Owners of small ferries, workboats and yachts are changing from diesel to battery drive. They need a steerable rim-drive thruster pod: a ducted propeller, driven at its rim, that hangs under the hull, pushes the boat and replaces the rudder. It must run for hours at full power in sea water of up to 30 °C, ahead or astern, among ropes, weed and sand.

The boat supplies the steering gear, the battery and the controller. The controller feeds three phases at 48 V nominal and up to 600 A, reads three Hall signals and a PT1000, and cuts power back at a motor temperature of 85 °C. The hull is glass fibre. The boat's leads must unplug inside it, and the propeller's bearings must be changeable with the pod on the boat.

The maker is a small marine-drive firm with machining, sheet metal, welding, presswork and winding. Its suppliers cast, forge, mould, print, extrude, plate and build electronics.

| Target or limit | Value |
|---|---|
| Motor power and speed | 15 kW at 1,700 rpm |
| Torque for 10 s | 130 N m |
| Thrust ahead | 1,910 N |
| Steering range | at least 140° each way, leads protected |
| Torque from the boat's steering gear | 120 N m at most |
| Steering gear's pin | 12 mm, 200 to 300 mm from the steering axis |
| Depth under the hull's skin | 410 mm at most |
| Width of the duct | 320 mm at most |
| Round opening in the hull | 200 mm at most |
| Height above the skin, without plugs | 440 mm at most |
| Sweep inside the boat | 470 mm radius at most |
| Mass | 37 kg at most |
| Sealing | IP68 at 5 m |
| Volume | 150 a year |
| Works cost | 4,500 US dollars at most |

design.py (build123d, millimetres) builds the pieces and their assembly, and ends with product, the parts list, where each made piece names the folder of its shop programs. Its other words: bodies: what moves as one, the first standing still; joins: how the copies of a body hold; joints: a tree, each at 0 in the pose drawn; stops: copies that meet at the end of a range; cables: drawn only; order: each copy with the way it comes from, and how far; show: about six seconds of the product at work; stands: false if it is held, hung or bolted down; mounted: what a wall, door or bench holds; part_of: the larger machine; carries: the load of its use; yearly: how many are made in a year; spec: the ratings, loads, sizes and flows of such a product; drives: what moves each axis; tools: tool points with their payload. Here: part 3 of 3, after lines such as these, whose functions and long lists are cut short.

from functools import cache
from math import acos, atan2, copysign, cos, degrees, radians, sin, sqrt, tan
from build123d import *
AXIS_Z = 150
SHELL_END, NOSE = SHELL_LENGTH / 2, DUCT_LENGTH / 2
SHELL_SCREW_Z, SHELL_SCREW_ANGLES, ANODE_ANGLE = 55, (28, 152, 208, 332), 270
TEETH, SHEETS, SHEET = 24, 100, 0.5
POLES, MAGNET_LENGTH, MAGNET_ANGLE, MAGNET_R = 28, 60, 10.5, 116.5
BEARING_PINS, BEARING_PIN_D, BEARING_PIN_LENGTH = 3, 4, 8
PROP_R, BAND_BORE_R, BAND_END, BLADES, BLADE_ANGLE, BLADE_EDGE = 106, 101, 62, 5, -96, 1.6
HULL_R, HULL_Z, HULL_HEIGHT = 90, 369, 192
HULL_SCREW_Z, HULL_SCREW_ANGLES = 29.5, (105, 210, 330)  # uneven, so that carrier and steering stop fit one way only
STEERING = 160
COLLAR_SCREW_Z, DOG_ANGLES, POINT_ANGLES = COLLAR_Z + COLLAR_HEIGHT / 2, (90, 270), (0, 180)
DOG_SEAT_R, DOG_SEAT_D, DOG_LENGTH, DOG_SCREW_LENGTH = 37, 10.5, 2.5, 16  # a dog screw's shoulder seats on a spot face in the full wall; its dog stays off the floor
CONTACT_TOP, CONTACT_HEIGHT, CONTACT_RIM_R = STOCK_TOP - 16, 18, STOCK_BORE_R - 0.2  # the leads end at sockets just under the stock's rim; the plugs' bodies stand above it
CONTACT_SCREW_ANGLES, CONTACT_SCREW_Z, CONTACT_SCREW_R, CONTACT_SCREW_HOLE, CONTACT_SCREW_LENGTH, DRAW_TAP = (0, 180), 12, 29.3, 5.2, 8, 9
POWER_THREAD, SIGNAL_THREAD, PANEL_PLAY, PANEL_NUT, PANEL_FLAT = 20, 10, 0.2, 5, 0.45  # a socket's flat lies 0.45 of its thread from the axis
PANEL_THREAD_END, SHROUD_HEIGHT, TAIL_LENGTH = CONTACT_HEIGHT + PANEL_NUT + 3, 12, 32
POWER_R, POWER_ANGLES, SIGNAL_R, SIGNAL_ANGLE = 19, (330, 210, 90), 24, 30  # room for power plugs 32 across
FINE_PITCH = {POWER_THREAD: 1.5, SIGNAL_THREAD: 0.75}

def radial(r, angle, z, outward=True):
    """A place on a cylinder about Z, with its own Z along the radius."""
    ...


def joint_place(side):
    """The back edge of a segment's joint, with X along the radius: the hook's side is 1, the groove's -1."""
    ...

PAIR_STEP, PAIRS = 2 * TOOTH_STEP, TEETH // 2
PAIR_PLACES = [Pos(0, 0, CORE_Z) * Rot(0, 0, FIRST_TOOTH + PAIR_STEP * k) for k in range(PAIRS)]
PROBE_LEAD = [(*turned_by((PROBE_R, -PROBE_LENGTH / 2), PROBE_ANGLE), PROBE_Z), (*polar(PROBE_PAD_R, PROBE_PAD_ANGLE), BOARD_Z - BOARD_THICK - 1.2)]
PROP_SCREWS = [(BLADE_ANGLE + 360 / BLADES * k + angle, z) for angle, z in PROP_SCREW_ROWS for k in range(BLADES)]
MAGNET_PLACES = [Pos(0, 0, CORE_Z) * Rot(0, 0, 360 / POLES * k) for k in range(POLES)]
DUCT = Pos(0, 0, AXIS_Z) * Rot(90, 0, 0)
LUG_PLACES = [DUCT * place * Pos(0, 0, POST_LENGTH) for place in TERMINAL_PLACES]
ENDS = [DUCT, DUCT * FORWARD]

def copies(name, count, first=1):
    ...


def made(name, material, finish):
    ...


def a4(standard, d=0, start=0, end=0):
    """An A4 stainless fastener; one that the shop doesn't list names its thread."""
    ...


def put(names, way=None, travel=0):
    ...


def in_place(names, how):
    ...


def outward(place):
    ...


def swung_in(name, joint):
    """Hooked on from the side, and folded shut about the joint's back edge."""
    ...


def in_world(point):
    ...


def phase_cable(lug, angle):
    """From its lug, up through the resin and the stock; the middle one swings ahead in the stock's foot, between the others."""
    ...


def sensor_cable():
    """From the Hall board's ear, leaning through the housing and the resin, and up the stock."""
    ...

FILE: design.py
def panel_thread(male, d):
    start, end = (CONTACT_HEIGHT - 4, PANEL_THREAD_END) if male else (0, PANEL_NUT)
    return {"threads": [{"male": male, "d": d, "pitch": FINE_PITCH[d], "from": [0, 0, start], "to": [0, 0, end]}]}


UP, DOWN, AFT, FORE = (0, 0, 1), (0, 0, -1), (0, -1, 0), (0, 1, 0)
ALUMINIUM, STAINLESS, ACETAL, LAMINATE = "aluminium 6061-T6", "stainless steel 316", "acetal (POM)", "phenolic laminate"
CAST_ALUMINIUM, MILD_STEEL, ELECTRICAL_STEEL, NYLON, NITRILE = "aluminium A356", "mild steel S235", "electrical steel M400-50A", "PA12", "rubber NBR"
BLACK, MICA = "#262628 anodised aluminium", "#b9ab8c plastic"
EPOXY = {"bought": "epoxy potting resin, toughened, mineral filled to 30 ppm/K, gelled at 60 C, class H", "material": "epoxy resin", "finish": "black plastic"}
GLASS_EPOXY = {"material": "glass epoxy G10", "finish": "#b8c49a plastic"}
STACKS = [copies("Lamination", SHEETS, 1 + SHEETS * k) for k in range(TEETH)]
PIN_SETS = [copies("Bearing pin", BEARING_PINS, first) for first in (1, 1 + BEARING_PINS)]
TO_AXIS = [outward(DUCT * radial(0, a, 0, outward=False)) for a, _ in PROP_SCREWS]
PHASE_RINGS = ["Side phase ring-1", "Side phase ring-2", "Middle phase ring-1"]
POWER_SOCKET = "keyed, insulated high-current bulkhead socket 10.3 mm, 350 A (500 A for a minute), IP68, sealed flange, M20 x 1.5 with flat, crimp barrel 95 mm2"
SIGNAL_SOCKET = "M8 bulkhead socket, 8 pins, A-coded, IP68, sealed flange, M10 x 0.75 with flat"

product = {
    "name": "Steerable rim-drive pod, 15 kW",
    "yearly": 150,
    "pieces": {
        **made("Hull housing", "FR4", GLASS_EPOXY["finish"]),  # glass epoxy, rolled tube
        **made("Housing lid", "FR4", GLASS_EPOXY["finish"]),  # glass epoxy, plate
        **made("Seal carrier", ACETAL, "black plastic"),
        **made("Lower bush", LAMINATE, "dark brown plastic"),
        **made("Upper bush", ACETAL, "black plastic"),
        **made("Grease ring", ACETAL, "white plastic"),
        **made("Stock", STAINLESS, "polished stainless steel"),
        **made("Locking collar", ALUMINIUM, "#0a8fe0 anodised aluminium"),
        **made("Rudder arm", CAST_ALUMINIUM, "polished aluminium"),
        **made("Contact carrier", ALUMINIUM, BLACK),
        **made("Flange", STAINLESS, "polished stainless steel"),
        **made("Gasket", LAMINATE, "black plastic"),
        **made("Socket", ALUMINIUM, BLACK),
        **made("Name plate", STAINLESS, "stainless steel"),
        **made("Saddle", ALUMINIUM, BLACK),
        **made("Stator housing", ALUMINIUM, BLACK),
        **made("Anchor bar", STAINLESS, "stainless steel"),
        **made("Lamination", ELECTRICAL_STEEL, "steel"),
        **made("Side phase ring", "copper", "copper"),
        **made("Middle phase ring", "copper", "copper"),
        **made("Star ring", "copper", "copper"),
        **made("Ring insulator", "card", MICA),
        **made("Star insulator", "card", MICA),
        **made("Terminal block", "copper", "copper"),
        **made("Terminal post", "copper", "tin"),
        **made("Hall board", "FR4", "green plastic"),
        **made("Mounting ring", ALUMINIUM, BLACK),
        **made("Fixed bearing", LAMINATE, "dark brown plastic"),
        **made("Thrust ring", LAMINATE, "dark brown plastic"),
        **made("Thrust cushion", NITRILE, "black rubber"),
        **made("Outlet ring", ACETAL, "#28282a plastic"),
        **made("Inlet ring", ACETAL, "#28282a plastic"),
        **made("Screw sleeve", ALUMINIUM, BLACK),
        **made("Rotor tube", STAINLESS, "stainless steel"),
        **made("Yoke shell", MILD_STEEL, "zinc steel"),
        **made("Runner", STAINLESS, "chrome"),
        **made("Propeller", NYLON, "#0b3fd0 paint"),
        **made("Propeller bush", STAINLESS, "stainless steel"),
        "Coil pair": {"bought": "enamelled copper wire 1.5 mm, class H, four in hand, 2 x 8 turns", "material": "copper", "finish": "copper", "grams": 165},
        "Slot liner": {"bought": "aramid insulating paper tape 0.3 mm", "material": "card", "finish": "#e8dcb0 plastic", "grams": 1.3},
        "Magnet": {"bought": "arc magnet NdFeB N42SH 60 x 21 x 4", "material": "neodymium", "finish": "nickel", "grams": 38},
        "Hall latch": {"bought": "Hall latch DRV5013ADQLPG, TO-92 flat, 5 V", "finish": "black plastic", "grams": 0.1},
        "Cable lug": {"bought": "tubular crimp lug 95 mm2, narrow palm, M6, bent 90 degrees, tinned", "material": "copper", "finish": "tin", "grams": 45},
        "Temperature probe": {"bought": "PT1000 temperature sensor 3 x 12", "finish": "white plastic", "grams": 0.3},
        "Stator resin": {**EPOXY, "grams": 1200},
        "Rotor resin": {**EPOXY, "bought": "epoxy potting resin, class H, with glass roving", "grams": 200},
        "Socket resin": {**EPOXY, "grams": 330},
        "Anode": {"bought": "zinc strip anode 132 x 32 x 5", "material": "zinc", "finish": "zinc", "grams": 140},
        "Lip seal": {"bought": "lip seal DIN 3760 A 80 x 100 x 10, NBR, stainless spring", "material": NITRILE, "finish": "black rubber", "grams": 37},
        "Rim O-ring": {"bought": "ORING 160x4", "material": NITRILE},
        "Carrier O-ring": {"bought": "ORING 142x4", "material": NITRILE},
        "Neck O-ring": {"bought": "ORING 78x4", "material": NITRILE},
        "Contact O-ring": {"bought": "ORING 60x2.5", "material": NITRILE},
        "Phase socket": {"bought": POWER_SOCKET, "finish": "black plastic", "grams": 75, **panel_thread(True, POWER_THREAD)},
        "Phase socket nut": {"bought": "slotted ring nut M20 x 1.5 for a bulkhead socket", "finish": "nickel", "grams": 8, **panel_thread(False, POWER_THREAD)},
        "Sensor socket": {"bought": SIGNAL_SOCKET, "finish": "nickel", "grams": 15, **panel_thread(True, SIGNAL_THREAD)},
        "Sensor socket nut": {"bought": "slotted ring nut M10 x 0.75 for a bulkhead socket", "finish": "nickel", "grams": 4, **panel_thread(False, SIGNAL_THREAD)},
        "Insulating bush": {"bought": "flange insulating sleeve with collar for M8, glass epoxy G10", **GLASS_EPOXY, "grams": 1},
        "Insulating dowel": {"bought": "press-fit dowel pin 5 x 12, glass epoxy G10, ground 0.04 oversize", **GLASS_EPOXY, "grams": 0.4},
        "Key": a4("parallel key, low form, 12 x 6 x 50"),
        "Clamp bolt": a4("ISO4017 M16x140"),
        "Lock nut": {**a4("DIN 985 M16 lock nut"), "threads": [{"male": False, "d": 16, "pitch": 2, "from": [0, 0, 0], "to": [0, 0, 16]}]},
        "Carrier screw": a4("ISO 4028 dog point set screw M12 x 16", 12, 0, -10),
        "Collar dog screw": a4("ISO 4028 short dog point set screw M10 x 16", 10, 0, DOG_LENGTH - DOG_SCREW_LENGTH),
        "Contact screw": a4("ISO4026 M5x8"),
        "Collar point screw": a4("ISO 4027 cone point set screw M10 x 20", 10, 0, -16),
        "Terminal screw": a4("ISO4762 M6x25"),
        "Terminal washer": a4("DIN 6796 conical spring washer M6, captive on its screw, drawn flat"),
        "Flange screw": a4("ISO4762 M8x30"),
        "Flange washer": a4("ISO 7092 washer M8, captive on its screw"),
        "Socket screw": a4("ISO4762 M8x50"),
        "Socket washer": a4("serrated safety washer S8, captive on its screw, drawn flat"),
        "Plate screw": a4("ISO7380 M4x8"),
        "Housing screw": a4("ISO10642 M5x20"),
        "Ring screw": a4("ISO4762 M5x25"),
        "Anode screw": a4("ISO10642 M5x16"),
        "Anode washer": a4("DIN 6798 A toothed washer M5, captive on its screw, drawn flat"),
        "Propeller screw": a4("ISO10642 M5x12"),
        "Neck dowel": a4("ISO2338 5x12"),
        "Stop pin": a4("ISO2338 12x28"),
        "Bearing pin": a4("ISO2338 4x8"),
        "Core pin": a4("ISO2338 4x8"),
    },
    "bodies": {
        "hull": ["Hull housing-1", "Housing lid-1", "Seal carrier-1", "Lower bush-1", "Upper bush-1", "Grease ring-1", "Rim O-ring-1", "Carrier O-ring-1",
                 *copies("Lip seal", 2), *copies("Carrier screw", 3)],
        "pod": ["Stock-1", "Locking collar-1", "Key-1", "Rudder arm-1", "Contact carrier-1", "Contact O-ring-1", "Sensor socket-1", "Sensor socket nut-1", "Flange-1", "Stop pin-1", "Gasket-1",
                "Neck O-ring-1", "Socket-1", "Saddle-1", "Socket resin-1", "Stator housing-1", "Core pin-1", "Star ring-1", "Star insulator-1", "Hall board-1",
                "Temperature probe-1", "Stator resin-1", "Outlet ring-1", "Inlet ring-1", "Anode-1", *PHASE_RINGS,
                *[name for piece, count in {"Collar dog screw": 2, "Collar point screw": 2, "Clamp bolt": 2, "Lock nut": 2, "Contact screw": 2, "Phase socket": 3, "Phase socket nut": 3,
                                            "Insulating bush": 6, "Flange washer": 6, "Flange screw": 6, "Insulating dowel": 2, "Neck dowel": 2, "Socket washer": 4, "Socket screw": 4,
                                            "Anchor bar": 2, "Name plate": 2, "Plate screw": 4, "Lamination": TEETH * SHEETS, "Slot liner": TEETH, "Coil pair": PAIRS, "Ring insulator": 3,
                                            "Terminal block": 3, "Terminal post": 3, "Cable lug": 3, "Terminal washer": 3, "Terminal screw": 3, "Hall latch": 3, "Mounting ring": 2,
                                            "Fixed bearing": 2, "Thrust ring": 2, "Thrust cushion": 2, "Bearing pin": 2 * BEARING_PINS, "Housing screw": 8, "Screw sleeve": 12,
                                            "Ring screw": 12, "Anode washer": 2, "Anode screw": 2}.items() for name in copies(piece, count)]],
        "rotor": ["Rotor tube-1", "Rotor resin-1", "Propeller-1", *copies("Yoke shell", 2), *copies("Magnet", POLES), *copies("Runner", 2),
                  *copies("Propeller bush", 2 * BLADES), *copies("Propeller screw", 2 * BLADES)],
    },
    # Screws in aluminium go in with anti-corrosion paste, the others with medium thread locker; the clamp bolts have lock nuts, and the terminal screws spring washers.
    # Torques: propeller, housing and anode screws 2.5 N m; ring screws and the collar's set screws 5 N m; flange screws 10 N m; clamp bolts 40 N m and no more, since the stock is a tube.
    # The anode's current runs through its toothed washers to the housing, and on through anchor bars, socket screws and their serrated washers to socket and saddle,
    # and through the threads of its own screws to the mounting rings: under 1 ohm to each. Flange and stock are insulated from all these.
    "joins": [
        ["Housing lid-1", "Hull housing-1", "glue"],  # epoxy round the rim and on its ledge
        ["Upper bush-1", "Housing lid-1", "press"],
        ["Lower bush-1", "Seal carrier-1", "press"],
        *[[seal, "Seal carrier-1", "press"] for seal in copies("Lip seal", 2)],
        ["Stock-1", "Flange-1", "weld"],  # TIG fillet of 4.5 all round in the flange's recess, pickled: it shuts the seat against the sea
        ["Rudder arm-1", "Stock-1", "clamp"],
        ["Stop pin-1", "Flange-1", "press"],
        *[[ring, carrier, "press"] for ring, carrier in (("Rim O-ring-1", "Seal carrier-1"), ("Carrier O-ring-1", "Seal carrier-1"),
                                                         ("Contact O-ring-1", "Contact carrier-1"))],  # only stretched into their grooves
        *[[pin, "Socket-1", "press"] for pin in copies("Neck dowel", 2) + copies("Insulating dowel", 2)],
        ["Neck dowel-1", "Saddle-1", "press"],  # the second dowel stands in the saddle's slot
        ["Core pin-1", "Stator housing-1", "press"],
        *[[a, b, "glue"] for stack in STACKS for a, b in zip(stack, stack[1:])],  # bonding varnish
        *[[f"Coil pair-{k + 1}", ring, "solder"] for k in range(PAIRS) for ring in (PHASE_RINGS[k % 3], "Star ring-1")],  # brazed by torch
        *[[block, ring, "solder"] for block, ring in zip(copies("Terminal block", 3), PHASE_RINGS)],  # silver brazed on the bench, before the rings go on
        *[[latch, "Hall board-1", "solder"] for latch in copies("Hall latch", 3)],
        *[[name, "Stator resin-1", "glue"] for name in ["Stator housing-1", *[stack[0] for stack in STACKS], "Hall board-1", "Temperature probe-1", "Star insulator-1",
                                                        *copies("Ring insulator", 3), *copies("Coil pair", PAIRS), *copies("Slot liner", TEETH)]],
        *[["Socket resin-1", name, "glue"] for name in ("Socket-1", "Stator housing-1", "Stator resin-1")],
        *[[pin, f"Mounting ring-{k}", "press"] for k, pins in enumerate(PIN_SETS, 1) for pin in pins],
        *[[f"Fixed bearing-{k}", f"Mounting ring-{k}", "glue"] for k in (1, 2)],  # retaining compound
        *[[f"Thrust cushion-{k}", f"{name}-{k}", "glue"] for k in (1, 2) for name in ("Mounting ring", "Thrust ring")],  # the pins take the drag
        *[[name, "Rotor tube-1", "glue"] for name in ["Rotor resin-1", *copies("Yoke shell", 2)]],
        *[[name, f"Yoke shell-{1 + 2 * k // POLES}", "glue"] for k, name in enumerate(copies("Magnet", POLES))],
        *[[name, "Rotor tube-1", "press"] for name in copies("Runner", 2)],
        *[[name, "Propeller-1", "press"] for name in copies("Propeller bush", 2 * BLADES)],
    ],
    # The boat's steering gear, pinned to the arm, turns and holds the steering: the pod has no motor for it.
    "joints": [
        {"name": "steering", "type": "hinge", "on": "hull", "moves": "pod", "at": [0, 0, HULL_Z], "axis": [0, 0, 1], "range": [-STEERING, STEERING]},
        {"name": "propeller", "type": "hinge", "on": "pod", "moves": "rotor", "at": [0, 0, AXIS_Z], "axis": list(AFT)},  # a positive turn drives ahead
    ],
    "stops": [{"joint": "steering", "at": end, "between": ["Stop pin-1", "Seal carrier-1"]} for end in (-STEERING, STEERING)],
    "drives": [{"joint": "propeller", "by": ["Stator resin-1", "Rotor resin-1"], "rated": 84, "peak": 130, "speed": 1700 * 6, "brake": False}],
    "tools": [{"on": "Propeller-1", "at": [0, 0, AXIS_Z], "payload_kg": 0}],
    # Supply: 48 V (58.4 V at most) from the boat's battery through its fuse, key switch and line contactor, which cuts the drive, to the 600 A controller in its own box.
    # Motor: 320 A a phase with warm magnets (490 A for ten seconds, which warms the winding by 20 K) from the controller's bridge,
    # through the three phase sockets, 95 mm2 silicone cables (150 C; 27 W a metre each), lugs, posts and blocks to the phase rings; it brakes electrically.
    # The boat's leads are tied to the rudder arm and hang in a slack loop from there, so that steering doesn't twist the plugs.
    # Hall latches: 5 V, 20 mA from the controller, through the sensor socket and the 6-core lead to the Hall board; three outputs go back to its encoder input.
    # PT1000: two cores to its 2k2 divider on the Hall board, whose tap goes through the same lead to the controller's temperature input, which derates at 85 C.
    "cables": [
        *[phase_cable(lug, angle) for lug, angle in zip(LUG_PLACES, POWER_ANGLES)],
        sensor_cable(),
        {"d": 1.5, "finish": "white plastic", "through": [["pod", in_world(p), list(Vector(in_world(PROBE_LEAD[1])) - Vector(in_world(PROBE_LEAD[0])))] for p in PROBE_LEAD]},
    ],
    "order": [
        *[{"group": f"phase {k}", "steps": [put(ring), put(f"Terminal block-{k}", UP, 10)]} for k, ring in enumerate(PHASE_RINGS, 1)],
        {"group": "sensors", "steps": [put("Hall board-1"), put(copies("Hall latch", 3), AFT, 10)]},
        *[{"group": f"segment {k}", "steps": [put(stack[0]), *[put(name, AFT, 5) for name in stack[1:]], in_place(f"Slot liner-{k}", "wound")]} for k, stack in enumerate(STACKS, 1)],
        # Each pair is wound off the core: a linear winder holds its two segments by their keyways, swung 30 degrees open, and they are folded shut only afterwards.
        *[{"group": f"pair {k}", "steps": [put(f"@segment {2 * k - 1}"), swung_in(f"@segment {2 * k}", DUCT * place * joint_place(1)), in_place(f"Coil pair-{k}", "wound")]}
          for k, place in enumerate(PAIR_PLACES, 1)],
        # The wound pairs are hooked on round a mandrel, in a nest that carries their yokes. The last slides in, led by two tapered keys in its keyways, and locks the ring.
        # A band clamp keeps the joints shut until the core has entered its seat, where the resin fills their play.
        {"group": "core", "steps": [
            put("@pair 1"), *[swung_in(f"@pair {k}", DUCT * place * joint_place(-1)) for k, place in enumerate(PAIR_PLACES[1:-1], 2)], put(f"@pair {PAIRS}", AFT, 90),
            *[put(name, AFT, 25) for name in ("Ring insulator-1", "@phase 1", "Ring insulator-2", "@phase 3", "Ring insulator-3", "@phase 2")],
            put("Star insulator-1", FORE, 15), put("Star ring-1", FORE, 15), put("@sensors", FORE, 20), put("Temperature probe-1", FORE, 15)]},
        # The rotor is balanced to G6.3 in two planes, with its propeller in, before it goes into the stator.
        {"group": "rotor", "steps": [
            put("Rotor tube-1"), put("Runner-1", AFT, 25), put("Runner-2", FORE, 25), put("Yoke shell-1", UP, 125), put("Yoke shell-2", DOWN, 125),
            *[put(name, outward(DUCT * place * radial(0, 0, 0)), 15) for name, place in zip(copies("Magnet", POLES), MAGNET_PLACES)],
            in_place("Rotor resin-1", "poured")]},

        {"group": "propeller", "steps": [put("Propeller-1"), *[put(name, way, 10) for name, way in zip(copies("Propeller bush", 2 * BLADES), TO_AXIS)]]},
        *[{"group": f"bearing {k}", "steps": [put(f"Mounting ring-{k}"), put(pins, out, 15), *[put(f"{name}-{k}", inside, 30) for name in ("Fixed bearing", "Thrust cushion", "Thrust ring")]]}
          for k, pins, out, inside in zip((1, 2), PIN_SETS, (AFT, FORE), (FORE, AFT))],
        {"group": "socket", "steps": [
            put("Socket-1"), put(copies("Neck dowel", 2), DOWN, 15), put(copies("Insulating dowel", 2), UP, 15), put("Saddle-1", DOWN, 15),
            put("Name plate-1", (1, 0, 0), 10), put(copies("Plate screw", 2), (1, 0, 0), 15), put("Name plate-2", (-1, 0, 0), 10), put(copies("Plate screw", 2, 3), (-1, 0, 0), 15)]},
        {"group": "contacts", "steps": [
            put("Contact carrier-1"), put("Contact O-ring-1", DOWN, 15), put([*copies("Phase socket", 3), "Sensor socket-1"], DOWN, 35),
            put([*copies("Phase socket nut", 3), "Sensor socket nut-1"], UP, 20)]},
        {"group": "stock", "steps": [put("Flange-1"), put("Stock-1", UP, 30), put("Stop pin-1", UP, 25)]},
        {"group": "seals", "steps": [
            put("Seal carrier-1"), put("Lip seal-2", DOWN, 75), put("Grease ring-1", DOWN, 65), put("Lip seal-1", DOWN, 60), put("Lower bush-1", DOWN, 50),
            put("Rim O-ring-1", DOWN, 20), put("Carrier O-ring-1", UP, 70)]},
        {"group": "hull", "steps": [
            put("Hull housing-1"), put("Housing lid-1", UP, 20), put("Upper bush-1", UP, 25), put("@seals", DOWN, 80),
            *[put(name, outward(radial(0, a, 0)), 25) for name, a in zip(copies("Carrier screw", 3), HULL_SCREW_ANGLES)]]},
        put("Stator housing-1"), put("Core pin-1", UP, 15),
        put("@core", AFT, 130),
        # The loom comes whole: sockets tight in their carrier at one end, lugs crimped on at the other. A comb holds the lugs in line while their screws are tightened,
        # and the sensor lead is fed in through its hole and soldered to the board's ear. Saddle, socket, gasket and stock all pass over the carrier.
        *[put(copies(name, 3), UP, 30) for name in ("Terminal post", "Cable lug", "Terminal washer", "Terminal screw")], put("@contacts", UP, 20),
        in_place("Stator resin-1", "poured"),
        put("Anchor bar-1", AFT, 25), put("Anchor bar-2", FORE, 25),
        put("@socket", UP, 500), put(copies("Socket washer", 4), UP, 20), put(copies("Socket screw", 4), UP, 70),  # the saddle is bedded in sealant on both faces
        in_place("Socket resin-1", "poured"),
        put("@bearing 2", FORE, 35),
        put("@rotor", AFT, 145),
        put("@bearing 1", AFT, 35),
        *[put(name, outward(place), 25) for name, place in zip(copies("Housing screw", 8), [end * radial(0, a, 0) for end in ENDS for a in SHELL_SCREW_ANGLES])],
        put("@propeller", AFT, 145),
        *[put(name, way, 14) for name, way in zip(copies("Propeller screw", 2 * BLADES), TO_AXIS)],
        put("Outlet ring-1", AFT, 20), put(copies("Screw sleeve", 6), AFT, 35), put(copies("Ring screw", 6), AFT, 50),
        put("Inlet ring-1", FORE, 20), put(copies("Screw sleeve", 6, 7), FORE, 35), put(copies("Ring screw", 6, 7), FORE, 50),
        put(copies("Anode washer", 2), DOWN, 10), put("Anode-1", DOWN, 15), put(copies("Anode screw", 2), DOWN, 25),
        # A rod in the carrier's middle thread draws it up as the stock comes down, until its holes meet the set screws.
        put("Gasket-1", UP, 430), put("Neck O-ring-1", UP, 430), put("@stock", UP, 430),
        *[put(copies(name, 6), UP, 45) for name in ("Insulating bush", "Flange washer", "Flange screw")],
        *[put(name, outward(radial(0, a, 0)), 15) for name, a in zip(copies("Contact screw", 2), CONTACT_SCREW_ANGLES)],
        put("@hull", UP, 410),
        put("Locking collar-1", UP, 205),
        *[put(name, outward(radial(0, a, 0)), 35) for name, a in zip(copies("Collar dog screw", 2) + copies("Collar point screw", 2), DOG_ANGLES + POINT_ANGLES)],
        put("Key-1", FORE, 15), put("Rudder arm-1", UP, 185),
        put(copies("Clamp bolt", 2), (-1, 0, 0), 145), put(copies("Lock nut", 2), (1, 0, 0), 30),
    ],
    "show": [
        {"move": {"propeller": 720}, "seconds": 1.2, "steady": True},
        {"move": {"steering": 90, "propeller": 1620}, "seconds": 1.5, "steady": True},
        {"move": {"steering": -160, "propeller": 3060}, "seconds": 2.4, "steady": True},
        {"move": {"steering": 0, "propeller": 3960}, "seconds": 1.5, "steady": True},
    ],
    "carries": [{"on": ["Propeller-1"], "newtons": 1910, "way": list(FORE)}],
    "stands": False,
    "mounted": ["Hull housing-1"],
    "part_of": "boat",
    "spec": {"grams": 37000, "volts": 48, "watts": 15000, "ip": 68,
             "flows": [{"of": "water", "bar": 0.5, "in": [0, NOSE - 5, AXIS_Z], "out": [0, 5 - NOSE, AXIS_Z], "bore": 25}],
             "loads": [{"joint": "steering", "newton_metres": 120}, {"joint": "propeller", "newton_metres": 84}]},
}
